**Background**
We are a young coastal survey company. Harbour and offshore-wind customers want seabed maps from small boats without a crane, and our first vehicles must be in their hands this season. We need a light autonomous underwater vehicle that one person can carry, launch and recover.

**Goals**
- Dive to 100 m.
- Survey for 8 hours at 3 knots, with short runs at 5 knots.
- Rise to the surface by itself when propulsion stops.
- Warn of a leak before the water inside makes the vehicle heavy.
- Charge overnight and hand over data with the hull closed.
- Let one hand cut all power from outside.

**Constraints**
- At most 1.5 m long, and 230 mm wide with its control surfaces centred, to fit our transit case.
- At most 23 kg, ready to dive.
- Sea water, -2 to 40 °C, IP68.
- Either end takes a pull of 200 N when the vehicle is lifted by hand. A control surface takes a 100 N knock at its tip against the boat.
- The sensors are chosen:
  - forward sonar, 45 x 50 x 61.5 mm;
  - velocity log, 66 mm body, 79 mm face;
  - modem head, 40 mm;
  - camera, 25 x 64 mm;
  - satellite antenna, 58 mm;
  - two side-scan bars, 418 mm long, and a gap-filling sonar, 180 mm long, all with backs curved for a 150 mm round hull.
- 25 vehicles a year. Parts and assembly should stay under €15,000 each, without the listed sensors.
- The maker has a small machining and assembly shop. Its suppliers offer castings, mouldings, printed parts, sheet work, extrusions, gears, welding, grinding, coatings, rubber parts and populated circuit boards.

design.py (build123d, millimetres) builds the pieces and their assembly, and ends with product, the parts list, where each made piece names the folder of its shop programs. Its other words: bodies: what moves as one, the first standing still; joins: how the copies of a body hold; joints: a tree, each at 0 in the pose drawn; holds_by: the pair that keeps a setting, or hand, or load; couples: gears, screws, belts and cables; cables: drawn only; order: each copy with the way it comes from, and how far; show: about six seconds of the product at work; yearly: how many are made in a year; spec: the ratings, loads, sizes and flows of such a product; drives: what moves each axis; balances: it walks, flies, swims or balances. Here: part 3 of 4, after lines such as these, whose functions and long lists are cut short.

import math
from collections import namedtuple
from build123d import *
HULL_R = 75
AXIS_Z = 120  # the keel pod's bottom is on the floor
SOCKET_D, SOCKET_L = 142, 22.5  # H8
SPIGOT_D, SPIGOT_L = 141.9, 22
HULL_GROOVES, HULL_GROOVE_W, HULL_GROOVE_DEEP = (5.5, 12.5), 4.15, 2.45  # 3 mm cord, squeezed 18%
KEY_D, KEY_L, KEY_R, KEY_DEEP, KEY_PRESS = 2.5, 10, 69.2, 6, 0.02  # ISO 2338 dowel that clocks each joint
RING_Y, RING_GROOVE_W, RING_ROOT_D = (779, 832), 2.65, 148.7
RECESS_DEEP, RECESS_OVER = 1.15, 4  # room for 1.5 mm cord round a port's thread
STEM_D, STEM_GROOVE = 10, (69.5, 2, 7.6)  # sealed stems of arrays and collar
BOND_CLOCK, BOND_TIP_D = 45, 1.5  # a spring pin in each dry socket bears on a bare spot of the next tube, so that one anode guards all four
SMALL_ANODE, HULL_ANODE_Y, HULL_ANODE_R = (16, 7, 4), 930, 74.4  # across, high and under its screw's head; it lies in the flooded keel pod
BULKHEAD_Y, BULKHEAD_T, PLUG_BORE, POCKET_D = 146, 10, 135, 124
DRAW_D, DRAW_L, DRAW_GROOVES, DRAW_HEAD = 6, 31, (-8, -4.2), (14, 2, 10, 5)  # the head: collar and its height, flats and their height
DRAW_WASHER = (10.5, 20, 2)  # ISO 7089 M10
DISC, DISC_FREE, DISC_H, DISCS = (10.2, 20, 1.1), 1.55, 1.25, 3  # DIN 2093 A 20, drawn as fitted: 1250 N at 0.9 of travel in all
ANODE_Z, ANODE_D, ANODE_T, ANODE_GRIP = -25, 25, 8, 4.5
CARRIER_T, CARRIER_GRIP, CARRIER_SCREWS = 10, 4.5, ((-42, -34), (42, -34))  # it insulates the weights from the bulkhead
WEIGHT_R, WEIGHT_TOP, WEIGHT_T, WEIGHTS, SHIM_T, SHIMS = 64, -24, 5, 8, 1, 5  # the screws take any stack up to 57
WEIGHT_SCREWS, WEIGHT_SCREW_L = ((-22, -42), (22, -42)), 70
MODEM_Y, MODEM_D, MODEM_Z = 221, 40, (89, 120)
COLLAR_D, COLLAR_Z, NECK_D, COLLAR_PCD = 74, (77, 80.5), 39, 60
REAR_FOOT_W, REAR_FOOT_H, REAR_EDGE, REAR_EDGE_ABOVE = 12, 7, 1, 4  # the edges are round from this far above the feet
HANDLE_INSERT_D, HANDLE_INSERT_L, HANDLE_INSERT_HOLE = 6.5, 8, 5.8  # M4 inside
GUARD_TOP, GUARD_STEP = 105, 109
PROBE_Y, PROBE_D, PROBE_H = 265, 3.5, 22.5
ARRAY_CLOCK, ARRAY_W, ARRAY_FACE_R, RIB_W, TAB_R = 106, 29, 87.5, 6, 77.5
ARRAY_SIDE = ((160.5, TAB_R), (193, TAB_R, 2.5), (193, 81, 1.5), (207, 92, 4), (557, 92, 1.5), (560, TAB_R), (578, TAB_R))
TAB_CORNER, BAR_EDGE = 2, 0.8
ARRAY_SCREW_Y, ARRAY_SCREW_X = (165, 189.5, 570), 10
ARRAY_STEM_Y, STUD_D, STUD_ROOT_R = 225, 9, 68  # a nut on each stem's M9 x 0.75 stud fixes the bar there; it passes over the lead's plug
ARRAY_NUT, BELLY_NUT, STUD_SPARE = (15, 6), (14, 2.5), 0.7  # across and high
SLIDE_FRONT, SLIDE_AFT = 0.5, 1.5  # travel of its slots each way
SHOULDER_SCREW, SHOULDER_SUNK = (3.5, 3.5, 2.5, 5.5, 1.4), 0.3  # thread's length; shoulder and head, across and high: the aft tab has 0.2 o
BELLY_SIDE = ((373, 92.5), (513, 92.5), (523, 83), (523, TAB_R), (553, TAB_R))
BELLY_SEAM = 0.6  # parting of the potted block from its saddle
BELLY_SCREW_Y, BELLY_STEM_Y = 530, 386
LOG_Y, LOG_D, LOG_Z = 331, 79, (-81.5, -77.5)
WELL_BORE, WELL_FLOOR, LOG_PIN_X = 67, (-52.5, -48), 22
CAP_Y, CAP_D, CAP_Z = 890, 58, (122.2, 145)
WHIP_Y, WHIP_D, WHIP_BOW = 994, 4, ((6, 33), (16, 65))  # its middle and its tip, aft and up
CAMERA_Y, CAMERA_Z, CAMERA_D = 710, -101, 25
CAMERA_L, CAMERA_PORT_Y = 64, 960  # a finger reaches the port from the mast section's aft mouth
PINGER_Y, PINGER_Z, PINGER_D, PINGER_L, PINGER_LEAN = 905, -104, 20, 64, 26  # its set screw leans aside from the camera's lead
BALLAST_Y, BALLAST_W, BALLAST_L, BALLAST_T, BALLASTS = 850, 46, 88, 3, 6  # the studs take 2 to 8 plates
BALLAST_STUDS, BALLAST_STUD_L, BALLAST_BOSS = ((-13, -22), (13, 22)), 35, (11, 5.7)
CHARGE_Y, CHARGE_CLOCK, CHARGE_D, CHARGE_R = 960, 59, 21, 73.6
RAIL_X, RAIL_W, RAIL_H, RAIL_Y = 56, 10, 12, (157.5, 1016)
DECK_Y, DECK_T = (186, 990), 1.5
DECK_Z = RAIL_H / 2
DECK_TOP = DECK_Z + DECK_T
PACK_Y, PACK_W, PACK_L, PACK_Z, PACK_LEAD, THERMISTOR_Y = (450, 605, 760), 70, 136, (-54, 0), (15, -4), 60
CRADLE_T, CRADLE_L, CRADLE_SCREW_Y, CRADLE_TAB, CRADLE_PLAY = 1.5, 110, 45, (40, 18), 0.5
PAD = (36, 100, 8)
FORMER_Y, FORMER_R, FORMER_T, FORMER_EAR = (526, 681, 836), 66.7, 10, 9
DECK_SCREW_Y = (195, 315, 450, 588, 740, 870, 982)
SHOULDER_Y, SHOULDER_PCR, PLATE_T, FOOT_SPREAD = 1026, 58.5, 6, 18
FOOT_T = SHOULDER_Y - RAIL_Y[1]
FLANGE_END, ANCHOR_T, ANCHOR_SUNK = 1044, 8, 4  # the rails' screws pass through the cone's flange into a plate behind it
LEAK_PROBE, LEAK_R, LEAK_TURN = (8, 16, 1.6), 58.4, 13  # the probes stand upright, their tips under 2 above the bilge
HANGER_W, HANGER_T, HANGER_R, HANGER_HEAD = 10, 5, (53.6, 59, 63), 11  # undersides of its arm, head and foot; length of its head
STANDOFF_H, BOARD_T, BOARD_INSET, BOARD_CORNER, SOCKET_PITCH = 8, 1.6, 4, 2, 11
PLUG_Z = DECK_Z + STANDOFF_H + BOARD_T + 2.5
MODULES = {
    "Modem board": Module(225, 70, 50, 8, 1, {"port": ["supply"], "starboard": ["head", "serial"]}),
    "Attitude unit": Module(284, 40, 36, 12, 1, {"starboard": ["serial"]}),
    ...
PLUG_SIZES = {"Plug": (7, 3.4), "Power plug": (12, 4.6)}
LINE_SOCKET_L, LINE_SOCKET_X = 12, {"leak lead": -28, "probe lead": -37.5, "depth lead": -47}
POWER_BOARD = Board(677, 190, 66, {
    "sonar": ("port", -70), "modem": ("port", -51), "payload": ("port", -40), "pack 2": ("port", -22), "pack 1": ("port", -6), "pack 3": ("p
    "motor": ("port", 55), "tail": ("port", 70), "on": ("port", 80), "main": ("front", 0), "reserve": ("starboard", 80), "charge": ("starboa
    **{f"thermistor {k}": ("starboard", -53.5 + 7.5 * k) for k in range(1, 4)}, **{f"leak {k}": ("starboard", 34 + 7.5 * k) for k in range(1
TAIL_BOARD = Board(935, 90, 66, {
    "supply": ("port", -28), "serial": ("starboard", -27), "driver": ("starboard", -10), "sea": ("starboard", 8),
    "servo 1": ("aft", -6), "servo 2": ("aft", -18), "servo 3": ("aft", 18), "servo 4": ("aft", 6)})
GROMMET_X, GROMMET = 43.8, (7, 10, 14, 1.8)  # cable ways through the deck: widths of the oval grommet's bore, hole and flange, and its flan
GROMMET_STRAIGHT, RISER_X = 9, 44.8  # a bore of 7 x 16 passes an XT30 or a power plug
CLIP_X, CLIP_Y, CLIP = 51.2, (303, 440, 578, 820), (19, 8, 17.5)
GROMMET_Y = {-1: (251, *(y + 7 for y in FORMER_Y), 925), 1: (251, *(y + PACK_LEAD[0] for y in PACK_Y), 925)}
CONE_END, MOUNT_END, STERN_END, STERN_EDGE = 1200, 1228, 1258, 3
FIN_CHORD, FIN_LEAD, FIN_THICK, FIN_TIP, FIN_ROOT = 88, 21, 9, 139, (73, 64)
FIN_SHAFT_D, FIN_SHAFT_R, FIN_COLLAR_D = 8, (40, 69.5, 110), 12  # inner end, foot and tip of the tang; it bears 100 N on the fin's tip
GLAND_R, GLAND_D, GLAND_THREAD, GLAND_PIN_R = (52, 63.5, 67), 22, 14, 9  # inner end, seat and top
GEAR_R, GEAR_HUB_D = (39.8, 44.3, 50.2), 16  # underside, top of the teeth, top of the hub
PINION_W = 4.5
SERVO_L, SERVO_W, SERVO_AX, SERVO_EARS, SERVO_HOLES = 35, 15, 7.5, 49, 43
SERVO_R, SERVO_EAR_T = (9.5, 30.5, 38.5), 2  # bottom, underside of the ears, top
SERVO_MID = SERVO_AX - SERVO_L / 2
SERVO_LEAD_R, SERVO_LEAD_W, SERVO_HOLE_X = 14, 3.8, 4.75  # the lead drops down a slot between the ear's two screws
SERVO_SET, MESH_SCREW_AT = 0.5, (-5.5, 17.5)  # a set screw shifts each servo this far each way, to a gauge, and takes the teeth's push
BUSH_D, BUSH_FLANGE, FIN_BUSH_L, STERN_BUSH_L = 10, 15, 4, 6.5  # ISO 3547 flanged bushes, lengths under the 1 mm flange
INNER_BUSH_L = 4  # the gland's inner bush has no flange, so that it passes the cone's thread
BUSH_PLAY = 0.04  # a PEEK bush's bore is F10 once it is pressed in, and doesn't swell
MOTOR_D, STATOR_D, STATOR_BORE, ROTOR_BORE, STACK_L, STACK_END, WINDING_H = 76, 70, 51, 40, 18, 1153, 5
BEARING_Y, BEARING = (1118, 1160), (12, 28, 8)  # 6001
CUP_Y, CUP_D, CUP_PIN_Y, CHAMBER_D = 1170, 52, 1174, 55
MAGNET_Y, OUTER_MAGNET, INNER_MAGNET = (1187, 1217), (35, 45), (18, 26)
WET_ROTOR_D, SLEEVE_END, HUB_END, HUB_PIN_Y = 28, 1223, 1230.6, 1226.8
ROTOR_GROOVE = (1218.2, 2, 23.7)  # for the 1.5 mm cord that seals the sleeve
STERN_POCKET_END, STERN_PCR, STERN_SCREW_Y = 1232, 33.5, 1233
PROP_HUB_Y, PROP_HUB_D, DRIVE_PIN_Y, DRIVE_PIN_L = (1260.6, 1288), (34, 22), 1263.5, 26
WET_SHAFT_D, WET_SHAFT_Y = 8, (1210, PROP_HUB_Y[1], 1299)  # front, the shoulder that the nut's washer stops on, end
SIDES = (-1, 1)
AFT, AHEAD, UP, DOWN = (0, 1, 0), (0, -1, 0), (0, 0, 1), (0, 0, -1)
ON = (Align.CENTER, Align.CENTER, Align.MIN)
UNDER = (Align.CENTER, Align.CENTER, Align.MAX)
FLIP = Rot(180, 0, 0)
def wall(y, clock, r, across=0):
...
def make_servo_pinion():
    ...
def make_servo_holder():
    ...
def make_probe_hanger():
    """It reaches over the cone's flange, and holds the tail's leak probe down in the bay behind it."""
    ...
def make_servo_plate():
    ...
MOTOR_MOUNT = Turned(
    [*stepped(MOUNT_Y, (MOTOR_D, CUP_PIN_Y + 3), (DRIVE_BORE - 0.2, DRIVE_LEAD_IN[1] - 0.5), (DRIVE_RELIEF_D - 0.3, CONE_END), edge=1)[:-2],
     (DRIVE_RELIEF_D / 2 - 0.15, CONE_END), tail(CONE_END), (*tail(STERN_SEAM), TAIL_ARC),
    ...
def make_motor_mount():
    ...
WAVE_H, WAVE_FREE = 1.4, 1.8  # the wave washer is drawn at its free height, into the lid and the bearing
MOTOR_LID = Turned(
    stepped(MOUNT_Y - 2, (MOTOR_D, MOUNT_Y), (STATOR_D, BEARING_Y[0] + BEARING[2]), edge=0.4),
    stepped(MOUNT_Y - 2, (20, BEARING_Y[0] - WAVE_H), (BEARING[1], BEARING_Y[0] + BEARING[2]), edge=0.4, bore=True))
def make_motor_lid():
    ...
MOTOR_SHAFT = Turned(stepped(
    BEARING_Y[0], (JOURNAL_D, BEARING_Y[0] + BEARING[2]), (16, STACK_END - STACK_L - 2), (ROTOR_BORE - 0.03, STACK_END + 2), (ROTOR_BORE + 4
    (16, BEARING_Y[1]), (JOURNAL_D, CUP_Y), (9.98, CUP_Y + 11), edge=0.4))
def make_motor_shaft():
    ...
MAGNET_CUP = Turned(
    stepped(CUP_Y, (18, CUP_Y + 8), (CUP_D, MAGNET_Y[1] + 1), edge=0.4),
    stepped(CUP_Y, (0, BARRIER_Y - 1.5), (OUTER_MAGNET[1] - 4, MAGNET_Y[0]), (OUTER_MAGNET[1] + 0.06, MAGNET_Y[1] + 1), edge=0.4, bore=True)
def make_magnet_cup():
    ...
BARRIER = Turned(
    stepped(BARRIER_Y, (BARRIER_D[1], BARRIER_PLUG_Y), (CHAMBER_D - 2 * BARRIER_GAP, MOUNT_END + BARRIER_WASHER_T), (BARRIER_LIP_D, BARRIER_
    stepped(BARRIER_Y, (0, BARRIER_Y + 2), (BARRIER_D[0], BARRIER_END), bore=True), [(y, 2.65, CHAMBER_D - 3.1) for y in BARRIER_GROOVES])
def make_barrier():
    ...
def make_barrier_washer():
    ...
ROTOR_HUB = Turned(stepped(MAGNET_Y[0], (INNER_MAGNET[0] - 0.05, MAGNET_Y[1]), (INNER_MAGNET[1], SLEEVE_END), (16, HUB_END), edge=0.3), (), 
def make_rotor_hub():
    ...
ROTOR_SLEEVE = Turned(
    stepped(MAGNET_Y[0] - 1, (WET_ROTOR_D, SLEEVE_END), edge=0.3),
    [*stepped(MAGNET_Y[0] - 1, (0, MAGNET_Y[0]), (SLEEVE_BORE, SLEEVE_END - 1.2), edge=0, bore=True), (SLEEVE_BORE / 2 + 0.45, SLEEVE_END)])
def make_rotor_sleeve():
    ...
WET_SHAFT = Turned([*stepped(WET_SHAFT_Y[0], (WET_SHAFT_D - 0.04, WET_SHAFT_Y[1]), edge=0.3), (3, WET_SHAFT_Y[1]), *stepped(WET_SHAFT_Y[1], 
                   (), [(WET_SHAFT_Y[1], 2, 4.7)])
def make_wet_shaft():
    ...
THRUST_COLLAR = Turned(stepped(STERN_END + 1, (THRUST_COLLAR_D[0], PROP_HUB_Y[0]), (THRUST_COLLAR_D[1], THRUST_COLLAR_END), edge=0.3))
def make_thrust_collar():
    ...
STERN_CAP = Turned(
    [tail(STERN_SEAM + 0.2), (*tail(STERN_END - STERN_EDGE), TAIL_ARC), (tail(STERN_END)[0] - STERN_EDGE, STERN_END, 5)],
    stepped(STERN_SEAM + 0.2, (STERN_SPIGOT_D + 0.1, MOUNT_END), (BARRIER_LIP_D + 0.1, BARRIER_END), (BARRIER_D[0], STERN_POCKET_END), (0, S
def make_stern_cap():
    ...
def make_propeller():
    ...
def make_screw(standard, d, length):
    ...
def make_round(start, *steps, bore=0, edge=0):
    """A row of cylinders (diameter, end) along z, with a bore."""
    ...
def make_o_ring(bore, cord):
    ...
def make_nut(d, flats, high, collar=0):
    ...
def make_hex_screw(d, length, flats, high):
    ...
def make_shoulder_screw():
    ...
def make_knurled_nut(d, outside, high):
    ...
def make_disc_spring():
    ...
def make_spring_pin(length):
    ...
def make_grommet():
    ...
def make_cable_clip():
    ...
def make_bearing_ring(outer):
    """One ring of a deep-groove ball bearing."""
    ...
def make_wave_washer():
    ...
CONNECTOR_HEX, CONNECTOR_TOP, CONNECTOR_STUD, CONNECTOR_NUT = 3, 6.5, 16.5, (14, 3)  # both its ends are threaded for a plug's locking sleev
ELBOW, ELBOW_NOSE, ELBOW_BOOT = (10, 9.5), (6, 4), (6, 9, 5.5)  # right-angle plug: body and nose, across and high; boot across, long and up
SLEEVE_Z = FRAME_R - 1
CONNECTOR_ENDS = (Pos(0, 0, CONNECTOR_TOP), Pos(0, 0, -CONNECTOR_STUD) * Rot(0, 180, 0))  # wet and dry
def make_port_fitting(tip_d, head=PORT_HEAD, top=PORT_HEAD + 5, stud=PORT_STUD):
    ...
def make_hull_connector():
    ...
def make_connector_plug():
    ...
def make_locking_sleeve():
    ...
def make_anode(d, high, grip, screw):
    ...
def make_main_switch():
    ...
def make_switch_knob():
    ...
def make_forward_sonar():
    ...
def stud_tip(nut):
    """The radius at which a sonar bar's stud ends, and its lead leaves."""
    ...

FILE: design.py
def make_sonar_bar(side, rib, screw_y, stem_y, nut):
    """A potted transducer bar with a rubbing rib along one edge, a sealed metal stem, and slots for its screws."""
    front, aft = side[0][0], side[-1][0]
    with BuildPart() as bar:
        extrude(Plane.YZ * outline([(front, 70), *side, (aft, 70)], (front, 0)), ARRAY_W / 2, both=True)
        fillet(bar.edges().filter_by(Axis.Z).filter_by(lambda e: e.center().Z < HULL_R), TAB_CORNER)
        with BuildSketch(Plane.XZ):
            with Locations((-rib * (RIB_W + ARRAY_W / 2), ARRAY_FACE_R + 10)):
                RectangleRounded(2 * ARRAY_W, 20, 2)
        extrude(amount=front - aft, mode=Mode.SUBTRACT)
        flanks = bar.faces().sort_by(Axis.X)
        rim = [edge for face in (flanks[0], flanks[-1], bar.faces().sort_by(Axis.Y)[0]) for edge in face.edges() if edge.center().Z > HULL_R]
        fillet([*rim, *bar.edges().filter_by(Axis.Y).group_by(Axis.Z)[-1]], BAR_EDGE)
        saddle()
        groove, width, root = STEM_GROOVE
        with Locations((0, stem_y - front, 0)):
            add(make_round(stud_tip(nut), (STUD_D, STUD_ROOT_R), (STEM_D - 0.05, groove), (root, groove + width), (STEM_D - 0.05, TAB_R)))
        for y in screw_y:
            slide, shank, head = (SLIDE_AFT, SHOULDER_SCREW[1] + 0.4, SHOULDER_SCREW[3] + 0.5) if y > stem_y else (SLIDE_FRONT, 2.9, 5)
            mill_slots([Slot("slot", Pos(k * ARRAY_SCREW_X, y, FOOT_R + z) * Rot(0, 0, 90), 2 * slide, w) for k in SIDES for z, w in ((-1, shank), (2, head))], Pos(0, front, 0))
    return bar.part


def make_belly_sonar():
    front, aft = BELLY_SIDE[0][0], BELLY_SIDE[-2][0]
    with BuildPart() as sonar:
        add(make_sonar_bar(BELLY_SIDE, -1, [BELLY_SCREW_Y], BELLY_STEM_Y, BELLY_NUT))
        with Locations(*((k * ARRAY_W / 2, (aft - front) / 2, TAB_R) for k in SIDES)):
            Box(2 * BELLY_SEAM, aft - front, BELLY_SEAM, align=ON, mode=Mode.SUBTRACT)
    return sonar.part


def make_velocity_log():
    with BuildPart() as log:
        add(make_round(LOG_Z[0] - WELL_FLOOR[0], (LOG_D, LOG_Z[1] - WELL_FLOOR[0]), (WELL_BORE - 1, 0), (12, 12), edge=0.5))
        with Locations((LOG_PIN_X, 0, 0)):  # pin that sets its heading
            Cylinder(1.5, 1.8, align=ON)
    return log.part


def make_potted_head(d, high, edge, sleeve):
    """A potted cylinder on an M12 x 1 stud, with a sleeve that guards its lead through the mount."""
    with BuildPart() as head:
        Cylinder(d / 2, high, align=ON)
        fillet(head.edges().sort_by(Axis.Z)[-1], edge)
        Cylinder(6, 6.5, align=UNDER)
        Cylinder(1.8, sleeve, align=UNDER)
    return head.part


def make_rod(d, *points):
    """A round-tipped rod on an M5 stud: straight to one point (aft, up), or bowed through two."""
    with BuildPart() as rod:
        with BuildLine(Plane.YZ) as path:
            (ThreePointArc if points[1:] else Line)((0, 0.6), *points)
        with BuildSketch(Plane(path.line @ 0, z_dir=path.line % 0)):
            Circle(d / 2)
        sweep()
        fillet(rod.faces().sort_by(Axis.Z)[-1].edges(), d / 3)
        add(make_round(-7, (5, 0), (7, 1.2)))
    return rod.part


def make_charge_socket():
    with BuildPart() as socket:
        add(make_round(-8, (12, 0), (CHARGE_D, 2)))
        fillet(socket.edges().sort_by(Axis.Z)[-1], 1.5)
        chamfer(socket.edges().sort_by(Axis.Z)[0], 0.5)
        with Locations((0, 0, 2)):
            CounterBoreHole(4, 6.5, 1.2, 7)
    return socket.part


def make_charge_cap():
    with BuildPart() as cap:
        add(make_round(-5, (8, 0), (11, 1.5), edge=0.4))
        with BuildSketch(Plane.XY.offset(1.5)):
            RegularPolygon(2, 6, major_radius=False)
        extrude(amount=-3, mode=Mode.SUBTRACT)
    return cap.part


LENS_D, LENS_SUNK, LENS_T = 20, 1.5, 4


def make_camera():
    with BuildPart() as camera:
        add(make_round(-CAMERA_L - 8, (8, -CAMERA_L), (CAMERA_D, 0), edge=0.4))
        Cylinder(LENS_D / 2, LENS_SUNK + LENS_T, align=UNDER, mode=Mode.SUBTRACT)
    return camera.part


def make_block(width, length, high, radius):
    with BuildPart() as block:
        with BuildSketch():
            RectangleRounded(width, length, radius)
        extrude(amount=high)
    return block.part


def make_leak_probe():
    with BuildPart() as probe:
        add(make_block(*LEAK_PROBE, 2))
        Hole(1.7)
    return probe.part


def make_battery_pack():
    with BuildPart() as pack:
        Box(PACK_W, PACK_L, PACK_Z[1] - PACK_Z[0], align=ON)
        fillet(pack.edges(), 3)
    return pack.part


EDGE_TURNS = {"port": 0, "aft": 90, "starboard": 180, "front": 270}


def edge_place(board, edge, along):
    """A socket's mouth on a board's edge, with x pointing out, as the board lies on top of the deck."""
    at = {"port": (board.width / 2, along), "starboard": (-board.width / 2, along), "aft": (along, board.length / 2), "front": (along, -board.length / 2)}[edge]
    return Pos(*at, PLUG_Z - DECK_Z - STANDOFF_H) * Rot(0, 0, EDGE_TURNS[edge])


def module_sockets(module):
    """Each socket of a bought module in its own coordinates; one that hangs under the deck is turned over."""
    swap = {"port": "starboard", "starboard": "port"} if module.side < 0 else {}
    return {name: edge_place(module, swap.get(edge, edge), (k - (len(names) - 1) / 2) * SOCKET_PITCH * (module.side if edge in ("aft", "front") else 1))
            for edge, names in module.sockets.items() for k, name in enumerate(names) if name}


def plug_kind(socket):
    return "Power plug" if socket in ("power", "phases") else "Plug"


def make_plug(kind, play=0):
    """A latching plug with its key rib; x points out of the socket's mouth."""
    width, high = PLUG_SIZES[kind]
    with BuildPart() as plug:
        with Locations((-0.5, 0, 0)):
            Box(7, width + play, high + play)
            with Locations((0, 0, high / 2)):
                Box(7, 1.5 + play, 0.8 + play)
    return plug.part


def make_line_socket():
    with BuildPart() as housing:
        Box(LINE_SOCKET_L, *(size + 2 for size in PLUG_SIZES["Plug"]), align=(Align.MAX, Align.CENTER, Align.CENTER))
        add(make_plug("Plug", -0.04), mode=Mode.SUBTRACT)
    return housing.part


def make_module(module):
    """A bought board: its laminate, the block of its parts or heat sink, and its keyed sockets."""
    with BuildPart() as board:
        extrude(bare_board(module), BOARD_T)
        Box(module.width - 18, module.length - 18 if module.length > 40 else module.length - 2, BOARD_T + module.height, align=ON)
        if module.length > 60 and module.height > 10:
            with Locations((0, 0, BOARD_T + module.height / 2)):
                with GridLocations(5, 0, (module.width - 20) // 5, 1):
                    Box(3, module.length, module.height, align=ON, mode=Mode.SUBTRACT)
        for name, at in module_sockets(module).items():
            with Locations(at):
                Box(6, *(size + 2 for size in PLUG_SIZES[plug_kind(name)]), align=(Align.MAX, Align.CENTER, Align.CENTER))
                add(make_plug(plug_kind(name), -0.04), mode=Mode.SUBTRACT)
    return board.part


# ================================================================ bought drives
def make_servo_case():
    bottom, ears, top = (r - SERVO_R[1] for r in SERVO_R)
    with BuildPart() as case:
        with Locations((0, SERVO_MID, bottom)):
            add(make_block(SERVO_W, SERVO_L, top - bottom, 1))
        with BuildSketch():
            with Locations((0, SERVO_MID)):
                RectangleRounded(SERVO_W, SERVO_EARS, 1.5)
                with GridLocations(2 * SERVO_HOLE_X, SERVO_HOLES, 2, 2):
                    SlotCenterToCenter(2 * SERVO_SET, 2.6, rotation=90, mode=Mode.SUBTRACT)
        extrude(amount=SERVO_EAR_T)
        with Locations((0, 0, top)):
            Cylinder(5.5, 1, align=ON)
            Cylinder(4.1, 2, mode=Mode.SUBTRACT)
    return case.part


def make_servo_output():
    with BuildPart() as output:
        Cylinder(4, GEAR_R[0] - SERVO_R[2] + 1, align=UNDER)
        extrude(outline(spline_corners()), PINION_W - 0.3)
        with Locations((0, 0, -1.5)):
            Cylinder(1.5, 7, align=ON, mode=Mode.SUBTRACT)
    return output.part


def make_stator():
    with BuildPart() as stack:
        add(make_round(0, (STATOR_D, STACK_L), bore=STATOR_BORE))
        with PolarLocations(STATOR_BORE / 2, 18):
            Box(2.4, 1.2, STACK_L, align=ON, mode=Mode.SUBTRACT)
    return stack.part


def make_windings():
    with BuildPart() as windings:
        for z, face in ((-WINDING_H, -WINDING_H), (STACK_L, STACK_L + WINDING_H)):
            add(make_round(z, (STATOR_D - 4, z + WINDING_H), bore=STATOR_BORE + 2.6))
            with Locations(Pos(0, 0, face) * Rot(0, 0, 10)):
                with PolarLocations((STATOR_D + STATOR_BORE) / 4, 18):
                    Box(10, 1, 1.5 * WINDING_H, mode=Mode.SUBTRACT)
    return windings.part


def make_motor_rotor():
    with BuildPart() as rotor:
        add(make_round(-2, (STATOR_BORE - 1.2, STACK_L + 2), bore=ROTOR_BORE))
        with PolarLocations(STATOR_BORE / 2 - 0.6, 20):
            with Locations((0, 0, STACK_L / 2)):
                Box(5, 0.5, STACK_L + 4, mode=Mode.SUBTRACT)
    return rotor.part


# ================================================================ the place of every copy, about the hull's axis
def axial(*stations, way=AFT):
    return [facing((0, y, 0), way) for y in stations]


def moved(places, *steps):
    return [at * step for at in places for step in steps]


def raised(places, by):
    return moved(places, Pos(0, 0, by))


def in_grooves(*pieces, width):
    return axial(*(start + w / 2 for piece in pieces for start, w, root in piece.grooves if w == width))


CRADLES = [Pos(0, y, PACK_Z[0]) for y in PACK_Y]
FORMERS = axial(*(y + FORMER_T / 2 for y in FORMER_Y), way=AHEAD)
LEAK_PROBES = [facing((0, BULKHEAD_Y + BULKHEAD_T, (LEAK_PROBE[1] - POCKET_D) / 2 + 0.5), AFT) * Rot(0, 0, 180), *moved(FORMERS, FORMER_LEAK_SEAT * Rot(0, 180, 0)), TAIL_LEAK_SEAT]
NOSE_STACK, KEEL_STACK = CARRIER_T + WEIGHTS * WEIGHT_T + SHIMS * SHIM_T, BALLASTS * BALLAST_T - BALLAST_BOSS[1]
DISC_STACK = [Pos(0, 0, DRAW_WASHER[2] + (k + k % 2) * DISC_H) * Rot(180 * (k % 2), 0, 0) for k in range(DISCS)]
RAIL_FEET = moved(axial(SHOULDER_Y, way=AHEAD), Rot(0, 0, 0), Rot(0, 0, 180))
PINIONS = moved(SERVO_AXES, Pos(0, 0, GEAR_R[0]))
LINE_SOCKETS = {name: Pos(x, DECK_Y[0], DECK_TOP + PLUG_SIZES["Plug"][1] / 2 + 1) * Rot(0, 0, EDGE_TURNS["front"]) for name, x in LINE_SOCKET_X.items()}
SOCKETS = {kind: {(f"{unit}-1", name): board_place(module) * at for unit, module in MODULES.items() for name, at in module_sockets(module).items() if plug_kind(name) == kind}
           for kind in PLUG_SIZES}
SOCKETS["Plug"].update({(f"Line socket-{k}", name): at for k, (name, at) in enumerate(LINE_SOCKETS.items(), 1)})
CONNECTORS = [at * Rot(0, 0, turn) for at, turn in ((BULKHEAD_SEATS["sonar"], -90), (PROBE_PORT, 180), (CAMERA_PORT, 180), (WHIP_PORT, 0))]  # the leads leave along y
ELBOWS = moved(CONNECTORS, *CONNECTOR_ENDS)
CAMERA_AT, MOTOR_AT, LOG_AT = facing((0, CAMERA_Y, CAMERA_Z), AHEAD), facing((0, STACK_END, 0), AHEAD), Pos(0, LOG_Y, WELL_FLOOR[0])

# All are A4 stainless. Those into metal go in with thread locker, which in the wet also fills the thread; those into plastics are held by its own grip.
# Each draw screw is turned 0.9 of a turn past the point where all seams are shut. The propeller's nut takes 2 N m against the shaft's shoulder.
SCREWS = {  # standard, thread, length and places
    "Nose screw": ("ISO4762", 3, 10, NOSE_SCREWS),
    "Sonar screw": ("ISO4762", 3, 16, SONAR_SCREWS),
    "Front handle screw": ("ISO4762", 3, 12, raised(FRONT_SCREWS, 0.5)),
    "Handle cross screw": ("ISO7380", 3, 12, [LUG_CROSS]),
    "Carrier screw": ("ISO4762", 4, 10, raised(CARRIER_SEATS, CARRIER_GRIP)),
    "Anode screw": ("ISO4762", 4, 10, raised([ANODE_SEAT], ANODE_GRIP)),
    "Small anode screw": ("ISO4762", 3, 8, raised(SMALL_ANODES, SMALL_ANODE[2])),
    "Keel stud": ("ISO4026", 5, BALLAST_STUD_L, raised(BALLAST_SEATS, BALLAST_STUD_L - 6.5)),
    "Collar screw": ("ISO4762", 3, 14, raised(COLLAR_SCREWS[1:], 0.5)),
    "Lug screw": ("ISO4762", 3, 20, [LUG_SEAT]),
    "Guard screw": ("ISO4762", 3, 25, GUARD_SCREWS),
    "Array screw": ("ISO7380", 2.5, 6, raised(FRONT_FEET, 2)),
    "Mast screw": ("ISO7380", 2.5, 10, MAST_SCREWS),
    "Mast foot screw": ("ISO4762", 3, 30, MAST_FEET),
    "Keel screw": ("ISO7380", 2.5, 10, KEEL_SCREWS),
    "Keel foot screw": ("ISO4762", 3, 16, KEEL_FEET),
    "Keel set screw": ("ISO4026", 3, 8, KEEL_CLAMPS),
    "Rear handle screw": ("ISO4762", 4, 14, REAR_SCREWS),
    "Rail screw": ("ISO10642", 6, 20, moved(RAIL_FEET, RAIL_FOOT_HOLES[0].at)),
    "Foot screw": ("ISO4762", 4, 35, raised(FOOT_SEATS, FOOT_T)),
    "Anchor screw": ("ISO4762", 3, 20, ANCHOR_SEATS),
    "Thread-locked deck screw": ("ISO7380", 4, 8, [Pos(k * RAIL_X, y, DECK_TOP) for k in SIDES for y in DECK_SCREW_Y]),
    "Thread-locked cradle screw": ("ISO7380", 4, 8, [facing((k * RAIL_X, y + j * CRADLE_SCREW_Y, -DECK_Z - CRADLE_T), DOWN) for y in PACK_Y for k in SIDES for j in SIDES]),
    "Former screw": ("ISO4762", 4, 16, [facing((k * RAIL_X, y, -DECK_Z - FORMER_EAR), DOWN) for y in FORMER_Y for k in SIDES]),
    "Probe screw": ("ISO7380", 3, 10, raised(LEAK_PROBES[1:], LEAK_PROBE[2])),
    "Hanger screw": ("ISO4762", 3, 14, raised([HANGER_SEAT], HANGER_T)),
    "Board screw": ("ISO7380", 3, 6, raised(BOARD_SEATS, BOARD_T)),
    "Plate screw": ("ISO4762", 4, 16, raised(PLATE_SEATS, PLATE_T)),
    "Holder screw": ("ISO4762", 3, 12, raised(HOLDER_SEATS, PLATE_T)),
    "Servo screw": ("TAPPING", 2.2, 9.5, raised(moved(SERVO_AXES, *SERVO_FEET), SERVO_EAR_T)),
    "Pinion screw": ("ISO7380", 3, 6, raised(PINIONS, PINION_W + 0.5)),
    "Mesh set screw": ("ISO4026", 3, 8, raised(MESH_SEATS, 8 - (SERVO_EARS + 3 - SERVO_L) / 2)),
    "Gear screw": ("ISO4762", 3, 10, moved(FIN_AXES, GEAR_SCREW)),
    "Fin screw": ("ISO10642", 3, 6, moved(FIN_AXES, FIN_SCREW)),
    "Lid screw": ("ISO10642", 3, 8, LID_SCREWS),
    "Drive screw": ("ISO4762", 3, 12, DRIVE_SCREWS),
    "Stern screw": ("ISO4762", 3, 12, STERN_SCREWS),
}
O_RINGS = {  # bore, cord and places
    "Hull seal": (137, 3, in_grooves(*TUBES, TAIL_CONE, width=HULL_GROOVE_W)),
    "Bulkhead seal": (130, 3, in_grooves(BULKHEAD, width=HULL_GROOVE_W)),
    "Black ring": (148, 2.5, axial(*RING_Y)),
    "Drive seal": (76.5, 2, in_grooves(MOTOR_MOUNT, width=2.65)),
    "Barrier seal": (51.5, 2, in_grooves(BARRIER, width=2.65)),
    "Small port seal": (10, 1.5, raised([*CONNECTORS, BULKHEAD_SEATS["depth"], BULKHEAD_SEATS["relief"]], -RECESS_DEEP / 2)),
    "Large port seal": (12, 1.5, raised([LOG_AT * FLIP, POST_PORT, CHARGE_PORT, Pos(0, CAP_Y, CAP_Z[0]), Pos(0, MODEM_Y, MODEM_Z[0]), SWITCH_PORT], -RECESS_DEEP / 2)),
    "Stem seal": (7.5, 1.5, raised(STEMS, STEM_GROOVE[0] + STEM_GROOVE[1] / 2 - HULL_R)),
    "Draw seal": (7.5, 1.5, moved(DRAW_SEATS, *(Pos(0, 0, z + STEM_GROOVE[1] / 2) for z in DRAW_GROOVES))),
    "Rotor seal": (23.5, 1.5, in_grooves(ROTOR_HUB, width=ROTOR_GROOVE[1])),
    "Gland seal": (GLAND_THREAD, 1.5, raised(GLAND_SEATS, -RECESS_DEEP / 2)),
    "Shaft seal": (FIN_SHAFT_D, 1.5, moved(FIN_AXES, *(Pos(0, 0, r + width / 2) for r, width, root in SEAL_GROOVES))),
}
FREE_BORES = {"Hull seal": 135, "Bulkhead seal": 128}  # these are drawn as fitted: stretched, they stay in their grooves while a tube slides on
AT = {
    "Modem section": [MODEM_SECTION.place], "Main tube": [MAIN_TUBE.place], "Aft body": [AFT_BODY.place], "Mast section": [MAST_SECTION.place],
    "Bulkhead": [BULKHEAD.place], "Log well": [Pos(0, LOG_Y, 0) * LOG_WELL.place], "Tail cone": [TAIL_CONE.place],
    "Nose shell": [Pos()], "Nose float": axial(BULKHEAD_Y, way=AHEAD), "Weight carrier": axial(BULKHEAD_Y, way=AHEAD),
    "Trim weight": axial(*(BULKHEAD_Y - CARRIER_T - k * WEIGHT_T for k in range(WEIGHTS)), way=AHEAD),
    "Fine trim weight": axial(*(BULKHEAD_Y - NOSE_STACK + (SHIMS - k) * SHIM_T for k in range(SHIMS)), way=AHEAD),
    "Keel weight": [BALLAST_AT * Pos(0, 0, k * BALLAST_T) for k in range(BALLASTS)], "Keel insert": BALLAST_SEATS, "Keel washer": raised(BALLAST_SEATS, KEEL_STACK),
    "Weight screw": moved(WEIGHT_SEATS, Pos(0, 0, CARRIER_T - CARRIER_GRIP) * FLIP), "Weight washer": raised(WEIGHT_SEATS, NOSE_STACK),
    "Weight nut": raised(WEIGHT_SEATS, NOSE_STACK + 1) + raised(BALLAST_SEATS, KEEL_STACK + 1.2),
    "Anode": [ANODE_SEAT], "Small anode": SMALL_ANODES, "Bonding pin": BOND_SEATS, "Barrier washer": axial(MOUNT_END), "Probe hanger": [Pos(0, SHOULDER_Y, 0)],
    "Front handle": [FRONT_HANDLE_AT], "Rear handle": [REAR_HANDLE_AT], "Guard": [GUARD_AT], "Handle lug": [LUG_AT],
    "Modem boss": [Pos(0, MODEM_Y, COLLAR_Z[0])], "Modem collar": [Pos(0, MODEM_Y, 0) * MODEM_COLLAR.place],
    "Mast": [Pos(0, CAP_Y, 0)], "Mast post": [Pos(0, CAP_Y, 0) * MAST_POST.place], "Mast bracket": [MAST_BRACKET_AT],
    "Keel pod": [Pos(0, CAMERA_Y, 0)], "Keel bracket": KEEL_BRACKETS,
    "Rail": [Pos(k * RAIL_X, 0, 0) * RAIL_AT for k in (1, -1)], "Rail foot": RAIL_FEET, "Deck": [Pos(0, DECK_Y[0], DECK_Z)], "Cradle": CRADLES,
    "Battery pad": [Pos(0, y, DECK_Z - PAD[2]) for y in PACK_Y], "Former": FORMERS, "Rail anchor": raised(RAIL_FEET, SHOULDER_Y - FLANGE_END - ANCHOR_T),
    "Power board": [board_place(POWER_BOARD)], "Tail board": [board_place(TAIL_BOARD)],
    "Fin": raised(FIN_AXES, FIN_ROOT[1]), "Fin shaft": moved(FIN_AXES, FIN_SHAFT.place), "Fin gland": moved(FIN_AXES, FIN_GLAND.place),

    "Fin gear": moved(FIN_AXES, GEAR_BLANK.place), "Servo pinion": PINIONS, "Servo holder": [Pos(0, SHOULDER_Y, 0)], "Servo plate": axial(SHOULDER_Y, way=AHEAD),
    "Motor mount": [MOTOR_MOUNT.place], "Motor lid": [MOTOR_LID.place], "Motor shaft": [MOTOR_SHAFT.place], "Magnet cup": [MAGNET_CUP.place],
    "Barrier": [BARRIER.place], "Rotor hub": [ROTOR_HUB.place], "Rotor sleeve": [ROTOR_SLEEVE.place], "Wet shaft": [WET_SHAFT.place],
    "Stern cap": [STERN_CAP.place], "Thrust collar": [THRUST_COLLAR.place], "Propeller": [Pos(0, PROP_HUB_Y[0], 0)],
    "Forward sonar": [Pos()], "Starboard array": [wall(ARRAY_SIDE[0][0], ARRAY_CLOCK, 0)], "Port array": [wall(ARRAY_SIDE[0][0], -ARRAY_CLOCK, 0)],
    "Belly sonar": [wall(BELLY_SIDE[0][0], 180, 0)], "Array nut": STEM_NUTS[:2], "Belly nut": STEM_NUTS[2:], "Shoulder screw": SLIDING_FEET,
    "Velocity log": [LOG_AT], "Log nut": [Pos(0, LOG_Y, WELL_FLOOR[1])],
    "Modem head": [Pos(0, MODEM_Y, MODEM_Z[0])], "Antenna cap": [Pos(0, CAP_Y, CAP_Z[0])], "Whip antenna": [WHIP_SEAT], "Temperature probe": [Pos(0, PROBE_Y, GUARD_STEP)],
    "Camera": [CAMERA_AT], "Camera window": raised([CAMERA_AT], -LENS_SUNK), "Pinger": [facing((0, PINGER_Y, PINGER_Z), AHEAD)],
    "Hull connector": CONNECTORS, "Connector nut": [BULKHEAD_SEATS["sonar"] * Pos(0, 0, -BULKHEAD_T) * FLIP, *PORT_NUTS], "Connector plug": ELBOWS, "Locking sleeve": ELBOWS,
    "Depth sensor": [BULKHEAD_SEATS["depth"]], "Relief plug": [BULKHEAD_SEATS["relief"]], "Vent screw": [VENT_SEAT],
    "Charge socket": [CHARGE_PORT], "Charge cap": raised([CHARGE_PORT], 0.8), "Sea electrode": ELECTRODES, "Main switch": [SWITCH_PORT], "Switch knob": [SWITCH_PORT],
    "Draw screw": moved(DRAW_SEATS, DRAW_SCREW.place), "Draw washer": DRAW_SEATS, "Disc spring": moved(DRAW_SEATS, *DISC_STACK),
    "Handle insert": raised(REAR_SCREWS, -REAR_FOOT_H), "Washer": COLLAR_SCREWS[1:] + raised(PINIONS, PINION_W) + FRONT_SCREWS,
    "Insert": [*KEEL_CLAMPS, *HOLDER_SEATS, *MESH_SEATS, TAIL_LEAK_SEAT], "Whip insert": [WHIP_SEAT], "Standoff": raised(BOARD_SEATS, -STANDOFF_H),
    "Battery pack": CRADLES, "Leak probe": LEAK_PROBES, "Line socket": list(LINE_SOCKETS.values()),
    **{name: [board_place(module)] for name, module in MODULES.items()},
    **{kind: list(places.values()) for kind, places in SOCKETS.items()},
    "Servo": raised(SERVO_AXES, SERVO_R[1]), "Servo output": PINIONS,
    "Outer fin bush": raised(FIN_AXES, GLAND_R[2]), "Inner fin bush": raised(FIN_AXES, GLAND_R[0]), "Fin washer": raised(FIN_AXES, GLAND_R[0] - 1.6),
    "Motor stator": [MOTOR_AT], "Motor windings": [MOTOR_AT], "Motor rotor": [MOTOR_AT],
    "Bearing inner": axial(*BEARING_Y), "Bearing outer": axial(*BEARING_Y), "Wave washer": axial(BEARING_Y[0] - (WAVE_H + WAVE_FREE) / 2),
    "Outer magnet": axial(MAGNET_Y[0]), "Inner magnet": axial(MAGNET_Y[0]),
    "Stern bush": axial(STERN_POCKET_END, way=AHEAD) + axial(STERN_END),
    "Propeller washer": axial(PROP_HUB_Y[1]), "Propeller nut": axial(PROP_HUB_Y[1] + 1.6),
    "Hull dowel": raised(KEY_SEATS, -KEY_DEEP), "Coupling pin": [wall(y, 90, 0) for y in (CUP_PIN_Y, HUB_PIN_Y)], "Drive pin": [wall(DRIVE_PIN_Y, 90, 0)],
    "Grommet": [Pos(k * GROMMET_X, y, DECK_Z) for k in SIDES for y in GROMMET_Y[k]], "Cable clip": [Pos(k * CLIP_X, y, DECK_TOP) for k in SIDES for y in CLIP_Y],
    **{name: row[-1] for table in (SCREWS, O_RINGS) for name, row in table.items()},
}
LIFT = Pos(0, 0, AXIS_Z)


def placed(name, part):
    return [LIFT * at * part for at in AT[name]]


def screws(name):
    return placed(name, make_screw(*SCREWS[name][:3]))


def o_rings(name):
    return placed(name, make_o_ring(*O_RINGS[name][:2]))


def module(name):
    return placed(name, make_module(MODULES[name]))


if __name__ == "__main__":
    assembly = Compound(children=[
        *placed("Modem section", make_modem_section()),  # Modem section
        *placed("Main tube", make_main_tube()),  # Main tube
        *placed("Aft body", make_aft_body()),  # Aft body
        *placed("Mast section", make_mast_section()),  # Mast section
        *placed("Bulkhead", make_bulkhead()),  # Bulkhead
        *placed("Log well", make_log_well()),  # Log well
        *placed("Tail cone", make_tail_cone()),  # Tail cone
        *placed("Nose shell", make_nose_shell()),  # Nose shell
        *placed("Nose float", make_nose_float()),  # Nose float
        *placed("Trim weight", make_trim_weight()),  # Trim weight
        *placed("Front handle", make_front_handle()),  # Front handle
        *placed("Rear handle", make_rear_handle()),  # Rear handle
        *placed("Guard", make_guard()),  # Guard
        *placed("Handle lug", make_handle_lug()),  # Handle lug
        *placed("Modem boss", make_modem_boss()),  # Modem boss
        *placed("Modem collar", make_modem_collar()),  # Modem collar
        *placed("Mast", make_mast()),  # Mast
        *placed("Mast post", make_mast_post()),  # Mast post
        *placed("Mast bracket", make_mast_bracket()),  # Mast bracket
        *placed("Keel pod", make_keel_pod()),  # Keel pod
        *placed("Keel bracket", make_keel_bracket()),  # Keel bracket
        *placed("Rail", make_rail()),  # Rail
        *placed("Rail foot", make_rail_foot()),  # Rail foot
        *placed("Deck", make_deck()),  # Deck
        *placed("Cradle", make_cradle()),  # Cradle
        *placed("Battery pad", make_battery_pad()),  # Battery pad
        *placed("Former", make_former()),  # Former
        *placed("Power board", make_power_board()),  # Power board
        *placed("Tail board", make_tail_board()),  # Tail board
        *placed("Fin", make_fin()),  # Fin
        *placed("Fin shaft", make_fin_shaft()),  # Fin shaft
        *placed("Fin gland", make_fin_gland()),  # Fin gland
        *placed("Fin gear", make_fin_gear()),  # Fin gear
        *placed("Servo pinion", make_servo_pinion()),  # Servo pinion
        *placed("Servo holder", make_servo_holder()),  # Servo holder
        *placed("Servo plate", make_servo_plate()),  # Servo plate
        *placed("Motor mount", make_motor_mount()),  # Motor mount
        *placed("Motor lid", make_motor_lid()),  # Motor lid
        *placed("Motor shaft", make_motor_shaft()),  # Motor shaft
        *placed("Magnet cup", make_magnet_cup()),  # Magnet cup
        *placed("Barrier", make_barrier()),  # Barrier
        *placed("Rotor hub", make_rotor_hub()),  # Rotor hub
        *placed("Rotor sleeve", make_rotor_sleeve()),  # Rotor sleeve
        *placed("Wet shaft", make_wet_shaft()),  # Wet shaft
        *placed("Stern cap", make_stern_cap()),  # Stern cap
        *placed("Propeller", make_propeller()),  # Propeller
        *placed("Thrust collar", make_thrust_collar()),  # Thrust collar
        *placed("Draw screw", make_draw_screw()),  # Draw screw
        *placed("Rail anchor", make_rail_anchor()),  # Rail anchor
        *placed("Weight carrier", make_weight_carrier()),  # Weight carrier
        *placed("Fine trim weight", make_fine_trim_weight()),  # Fine trim weight
        *placed("Keel weight", make_keel_weight()),  # Keel weight
        *placed("Barrier washer", make_barrier_washer()),  # Barrier washer
        *placed("Probe hanger", make_probe_hanger()),  # Probe hanger
        *placed("Forward sonar", make_forward_sonar()),  # Forward sonar
        *placed("Velocity log", make_velocity_log()),  # Velocity log
        *placed("Camera", make_camera()),  # Camera
        *placed("Charge socket", make_charge_socket()),  # Charge socket
        *placed("Charge cap", make_charge_cap()),  # Charge cap
        *placed("Battery pack", make_battery_pack()),  # Battery pack
        *placed("Leak probe", make_leak_probe()),  # Leak probe
        *placed("Servo output", make_servo_output()),  # Servo output
        *placed("Motor rotor", make_motor_rotor()),  # Motor rotor
        *placed("Wave washer", make_wave_washer()),  # Wave washer
        *placed("Starboard array", make_sonar_bar(ARRAY_SIDE, 1, ARRAY_SCREW_Y, ARRAY_STEM_Y, ARRAY_NUT)),  # Starboard array
        *placed("Port array", make_sonar_bar(ARRAY_SIDE, -1, ARRAY_SCREW_Y, ARRAY_STEM_Y, ARRAY_NUT)),  # Port array
        *placed("Belly sonar", make_belly_sonar()),  # Belly sonar
        *placed("Belly nut", make_nut(STUD_D, *BELLY_NUT)),  # Belly nut
        *placed("Array nut", make_knurled_nut(STUD_D, *ARRAY_NUT)),  # Array nut
        *placed("Shoulder screw", make_shoulder_screw()),  # Shoulder screw
        *placed("Log nut", make_nut(12, 18, 6)),  # Log nut
        *placed("Modem head", make_potted_head(MODEM_D, MODEM_Z[1] - MODEM_Z[0], 2, MODEM_Z[0] - SLEEVE_Z)),  # Modem head
        *placed("Antenna cap", make_potted_head(CAP_D, CAP_Z[1] - CAP_Z[0], 1.5, CAP_Z[0] - SLEEVE_Z)),  # Antenna cap
        *placed("Whip antenna", make_rod(WHIP_D, *WHIP_BOW)),  # Whip antenna
        *placed("Temperature probe", make_rod(PROBE_D, (0, PROBE_H))),  # Temperature probe
        *placed("Camera window", make_round(-LENS_T, (LENS_D, 0))),  # Camera window
        *placed("Pinger", make_round(-PINGER_L, (PINGER_D, 0), edge=1)),  # Pinger
        *placed("Hull connector", make_hull_connector()),  # Hull connector
        *placed("Connector plug", make_connector_plug()),  # Connector plug
        *placed("Locking sleeve", make_locking_sleeve()),  # Locking sleeve
        *placed("Connector nut", make_nut(10, *CONNECTOR_NUT)),  # Connector nut
        *placed("Line socket", make_line_socket()),  # Line socket
        *placed("Anode", make_anode(ANODE_D, ANODE_T, ANODE_GRIP, 4)),  # Anode
        *placed("Small anode", make_anode(*SMALL_ANODE, 3)),  # Small anode
        *placed("Bonding pin", make_round(-KEY_DEEP, (KEY_D, 0), (BOND_TIP_D, SOCKET_L - SPIGOT_L), edge=0.25)),  # Bonding pin
        *placed("Depth sensor", make_port_fitting(8)),  # Depth sensor
        *placed("Relief plug", make_port_fitting(13)),  # Relief plug
        *placed("Vent screw", make_screw("ISO7380", 3, 6)),  # Vent screw
        *placed("Sea electrode", make_round(-8, (5, 0), (7, 4), (2, 6.5), edge=0.3)),  # Sea electrode
        *placed("Disc spring", make_disc_spring()),  # Disc spring
        *placed("Draw washer", make_round(0, DRAW_WASHER[1:], bore=DRAW_WASHER[0])),  # Draw washer
        *placed("Weight screw", make_hex_screw(5, WEIGHT_SCREW_L, 8, 3.5)),  # Weight screw
        *placed("Weight washer", make_round(0, (10, 1), bore=5.3)),  # Weight washer
        *placed("Keel washer", make_round(0, (15, 1.2), bore=5.3)),  # Keel washer
        *placed("Weight nut", make_nut(5, 8, 4.7, 1.5)),  # Weight nut
        *placed("Keel insert", make_round(-7, (6, 0), bore=5)),  # Keel insert
        *placed("Handle insert", make_round(-HANDLE_INSERT_L, (HANDLE_INSERT_D, 0), bore=4)),  # Handle insert
        *placed("Washer", make_round(0, (7, 0.5), bore=3.2)),  # Washer
        *placed("Insert", make_round(-6, (4, 0), bore=3)),  # Insert
        *placed("Whip insert", make_round(-7, (6, 0), bore=5)),  # Whip insert
        *placed("Standoff", make_round(0, (4.2, STANDOFF_H), bore=3)),  # Standoff
        *placed("Main switch", make_main_switch()),  # Main switch
        *placed("Switch knob", make_switch_knob()),  # Switch knob
        *placed("Plug", make_plug("Plug")),  # Plug
        *placed("Power plug", make_plug("Power plug")),  # Power plug
        *placed("Servo", make_servo_case()),  # Servo
        *placed("Outer fin bush", make_round(-FIN_BUSH_L, (BUSH_D, 0), (BUSH_FLANGE, 1), bore=FIN_SHAFT_D + BUSH_PLAY, edge=0.2)),  # Outer fin bush
        *placed("Inner fin bush", make_round(0, (BUSH_D, INNER_BUSH_L), bore=FIN_SHAFT_D + BUSH_PLAY, edge=0.2)),  # Inner fin bush
        *placed("Fin washer", make_round(0, (16, 1.6), bore=8.4)),  # Fin washer
        *placed("Motor stator", make_stator()),  # Motor stator
        *placed("Motor windings", make_windings()),  # Motor windings
        *placed("Bearing inner", make_bearing_ring(False)),  # Bearing inner
        *placed("Bearing outer", make_bearing_ring(True)),  # Bearing outer
        *placed("Outer magnet", make_round(0, (OUTER_MAGNET[1], MAGNET_Y[1] - MAGNET_Y[0]), bore=OUTER_MAGNET[0], edge=0.3)),  # Outer magnet
        *placed("Inner magnet", make_round(0, (INNER_MAGNET[1], MAGNET_Y[1] - MAGNET_Y[0]), bore=INNER_MAGNET[0], edge=0.3)),  # Inner magnet
        *placed("Stern bush", make_round(-STERN_BUSH_L, (BUSH_D, 0), (BUSH_FLANGE, 1), bore=WET_SHAFT_D + BUSH_PLAY, edge=0.2)),  # Stern bush
        *placed("Propeller washer", make_round(0, (12, 1.6), bore=6.4)),  # Propeller washer
        *placed("Propeller nut", make_nut(6, 10, 5.2, 1.8)),  # Propeller nut
        *module("Modem board"),  # Modem board
        *module("Attitude unit"),  # Attitude unit
        *module("Ethernet switch"),  # Ethernet switch
        *module("Payload computer"),  # Payload computer
        *module("Main computer"),  # Main computer
        *module("Reserve battery"),  # Reserve battery
        *module("Radio board"),  # Radio board
        *module("Sonar processor"),  # Sonar processor
        *module("Motor driver"),  # Motor driver
        *o_rings("Hull seal"),  # Hull seal
        *o_rings("Bulkhead seal"),  # Bulkhead seal
        *o_rings("Black ring"),  # Black ring
        *o_rings("Drive seal"),  # Drive seal
        *o_rings("Barrier seal"),  # Barrier seal
        *o_rings("Small port seal"),  # Small port seal
        *o_rings("Large port seal"),  # Large port seal
        *o_rings("Stem seal"),  # Stem seal
        *o_rings("Draw seal"),  # Draw seal
        *o_rings("Rotor seal"),  # Rotor seal
        *o_rings("Gland seal"),  # Gland seal
        *o_rings("Shaft seal"),  # Shaft seal
        *placed("Hull dowel", make_round(0, (KEY_D, KEY_L), edge=0.25)),  # Hull dowel
        *placed("Coupling pin", make_spring_pin(16)),  # Coupling pin
        *placed("Drive pin", make_spring_pin(DRIVE_PIN_L)),  # Drive pin
        *placed("Grommet", make_grommet()),  # Grommet
        *placed("Cable clip", make_cable_clip()),  # Cable clip
        *screws("Nose screw"),  # Nose screw
        *screws("Sonar screw"),  # Sonar screw
        *screws("Front handle screw"),  # Front handle screw
        *screws("Handle cross screw"),  # Handle cross screw
        *screws("Carrier screw"),  # Carrier screw
        *screws("Anode screw"),  # Anode screw
        *screws("Small anode screw"),  # Small anode screw
        *screws("Keel stud"),  # Keel stud
        *screws("Anchor screw"),  # Anchor screw
        *screws("Mesh set screw"),  # Mesh set screw
        *screws("Collar screw"),  # Collar screw
        *screws("Lug screw"),  # Lug screw
        *screws("Guard screw"),  # Guard screw
        *screws("Array screw"),  # Array screw
        *screws("Mast screw"),  # Mast screw
        *screws("Mast foot screw"),  # Mast foot screw
        *screws("Keel screw"),  # Keel screw
        *screws("Keel foot screw"),  # Keel foot screw
        *screws("Keel set screw"),  # Keel set screw
        *screws("Rear handle screw"),  # Rear handle screw
        *screws("Rail screw"),  # Rail screw
        *screws("Foot screw"),  # Foot screw
        *screws("Thread-locked deck screw"),  # Thread-locked deck screw
        *screws("Thread-locked cradle screw"),  # Thread-locked cradle screw
        *screws("Former screw"),  # Former screw
        *screws("Probe screw"),  # Probe screw
        *screws("Hanger screw"),  # Hanger screw
        *screws("Board screw"),  # Board screw
        *screws("Plate screw"),  # Plate screw
        *screws("Holder screw"),  # Holder screw
        *screws("Servo screw"),  # Servo screw
        *screws("Pinion screw"),  # Pinion screw
        *screws("Gear screw"),  # Gear screw
        *screws("Fin screw"),  # Fin screw
        *screws("Lid screw"),  # Lid screw
        *screws("Drive screw"),  # Drive screw
        *screws("Stern screw"),  # Stern screw
    ])


# ================================================================ cables
def spot(at, x=0, y=0, z=0):
    return (at * Pos(x, y, z)).position


def world(point):
    return [round(v, 3) for v in Vector(point) + LIFT.position]


def way_of(at, sign=1):
    return [round(sign * v, 6) for v in at.z_axis.direction]


def socket(unit, name, out=0):
    """The point where a cable leaves a plug, or one further out."""
    if unit in MODULES:
        return spot(board_place(MODULES[unit]) * module_sockets(MODULES[unit])[name], 3 + out)
    board = {"Power board": POWER_BOARD, "Tail board": TAIL_BOARD}[unit]
    return spot(board_place(board) * edge_place(board, *board.sockets[name]), out - (0 if out else 1))


def cable(d, colour, *corners):
    """A cable along straight runs, bent at a little over three diameters."""
    points = [Vector(c) for c in corners]
    through = [(points[0], (points[1] - points[0]).normalized())]
    for a, b, c in zip(points, points[1:], points[2:]):
        u, v = (b - a).normalized(), (c - b).normalized()
        lead = 3.2 * d * math.tan(math.radians(u.get_angle(v)) / 2)
        through += [(b - u * lead, u), (b + v * lead, v)] if lead > 0.05 else []
    through.append((points[-1], (points[-1] - points[-2]).normalized()))
    return {"d": d, "finish": f"{colour} rubber", "through": [["hull", world(p), [round(v, 4) for v in u]] for p, u in through]}


def cores(d, colours, apart, *corners):
    """Cores that lie side by side along one run."""
    return [cable(d, colour, *(Vector(c) + Vector(apart) * d * (k - (len(colours) - 1) / 2) for c in corners)) for k, colour in enumerate(colours)]


def lane(x, z, a, b):
    """Corners of a run along the deck's edge between two points; from a plug's level it eases into the lane, from others it goes straight in."""
    ends = []
    for p, q in ((a, b), (b, a)):
        p, ease = Vector(p), math.copysign(20, Vector(q).Y - Vector(p).Y)
        if abs(p.Z - z) < 0.1 or abs(p.Z - PLUG_Z) > 0.1:
            ends.append([p, (x, p.Y, z)])
        else:
            ends.append([p, (x, p.Y, p.Z), (x, p.Y + ease, z)])
    return ends[0] + ends[1][::-1]


def riser(point):
    """From a plug under the deck to the foot of the grommet beside it."""
    return [point, Vector(math.copysign(RISER_X, point.X), point.Y, point.Z)]


def boot(plug, out=0):
    """The point where a lead leaves a hull connector's plug, or one further out."""
    return spot(plug, 0, ELBOW_BOOT[1] + out, ELBOW_BOOT[2])


def line_end(name, out=0, back=False):
    """The point where a lead leaves a line socket's plug, or the socket's back, or one further out."""
    return spot(LINE_SOCKETS[name], -LINE_SOCKET_L - out if back else 3 + out)
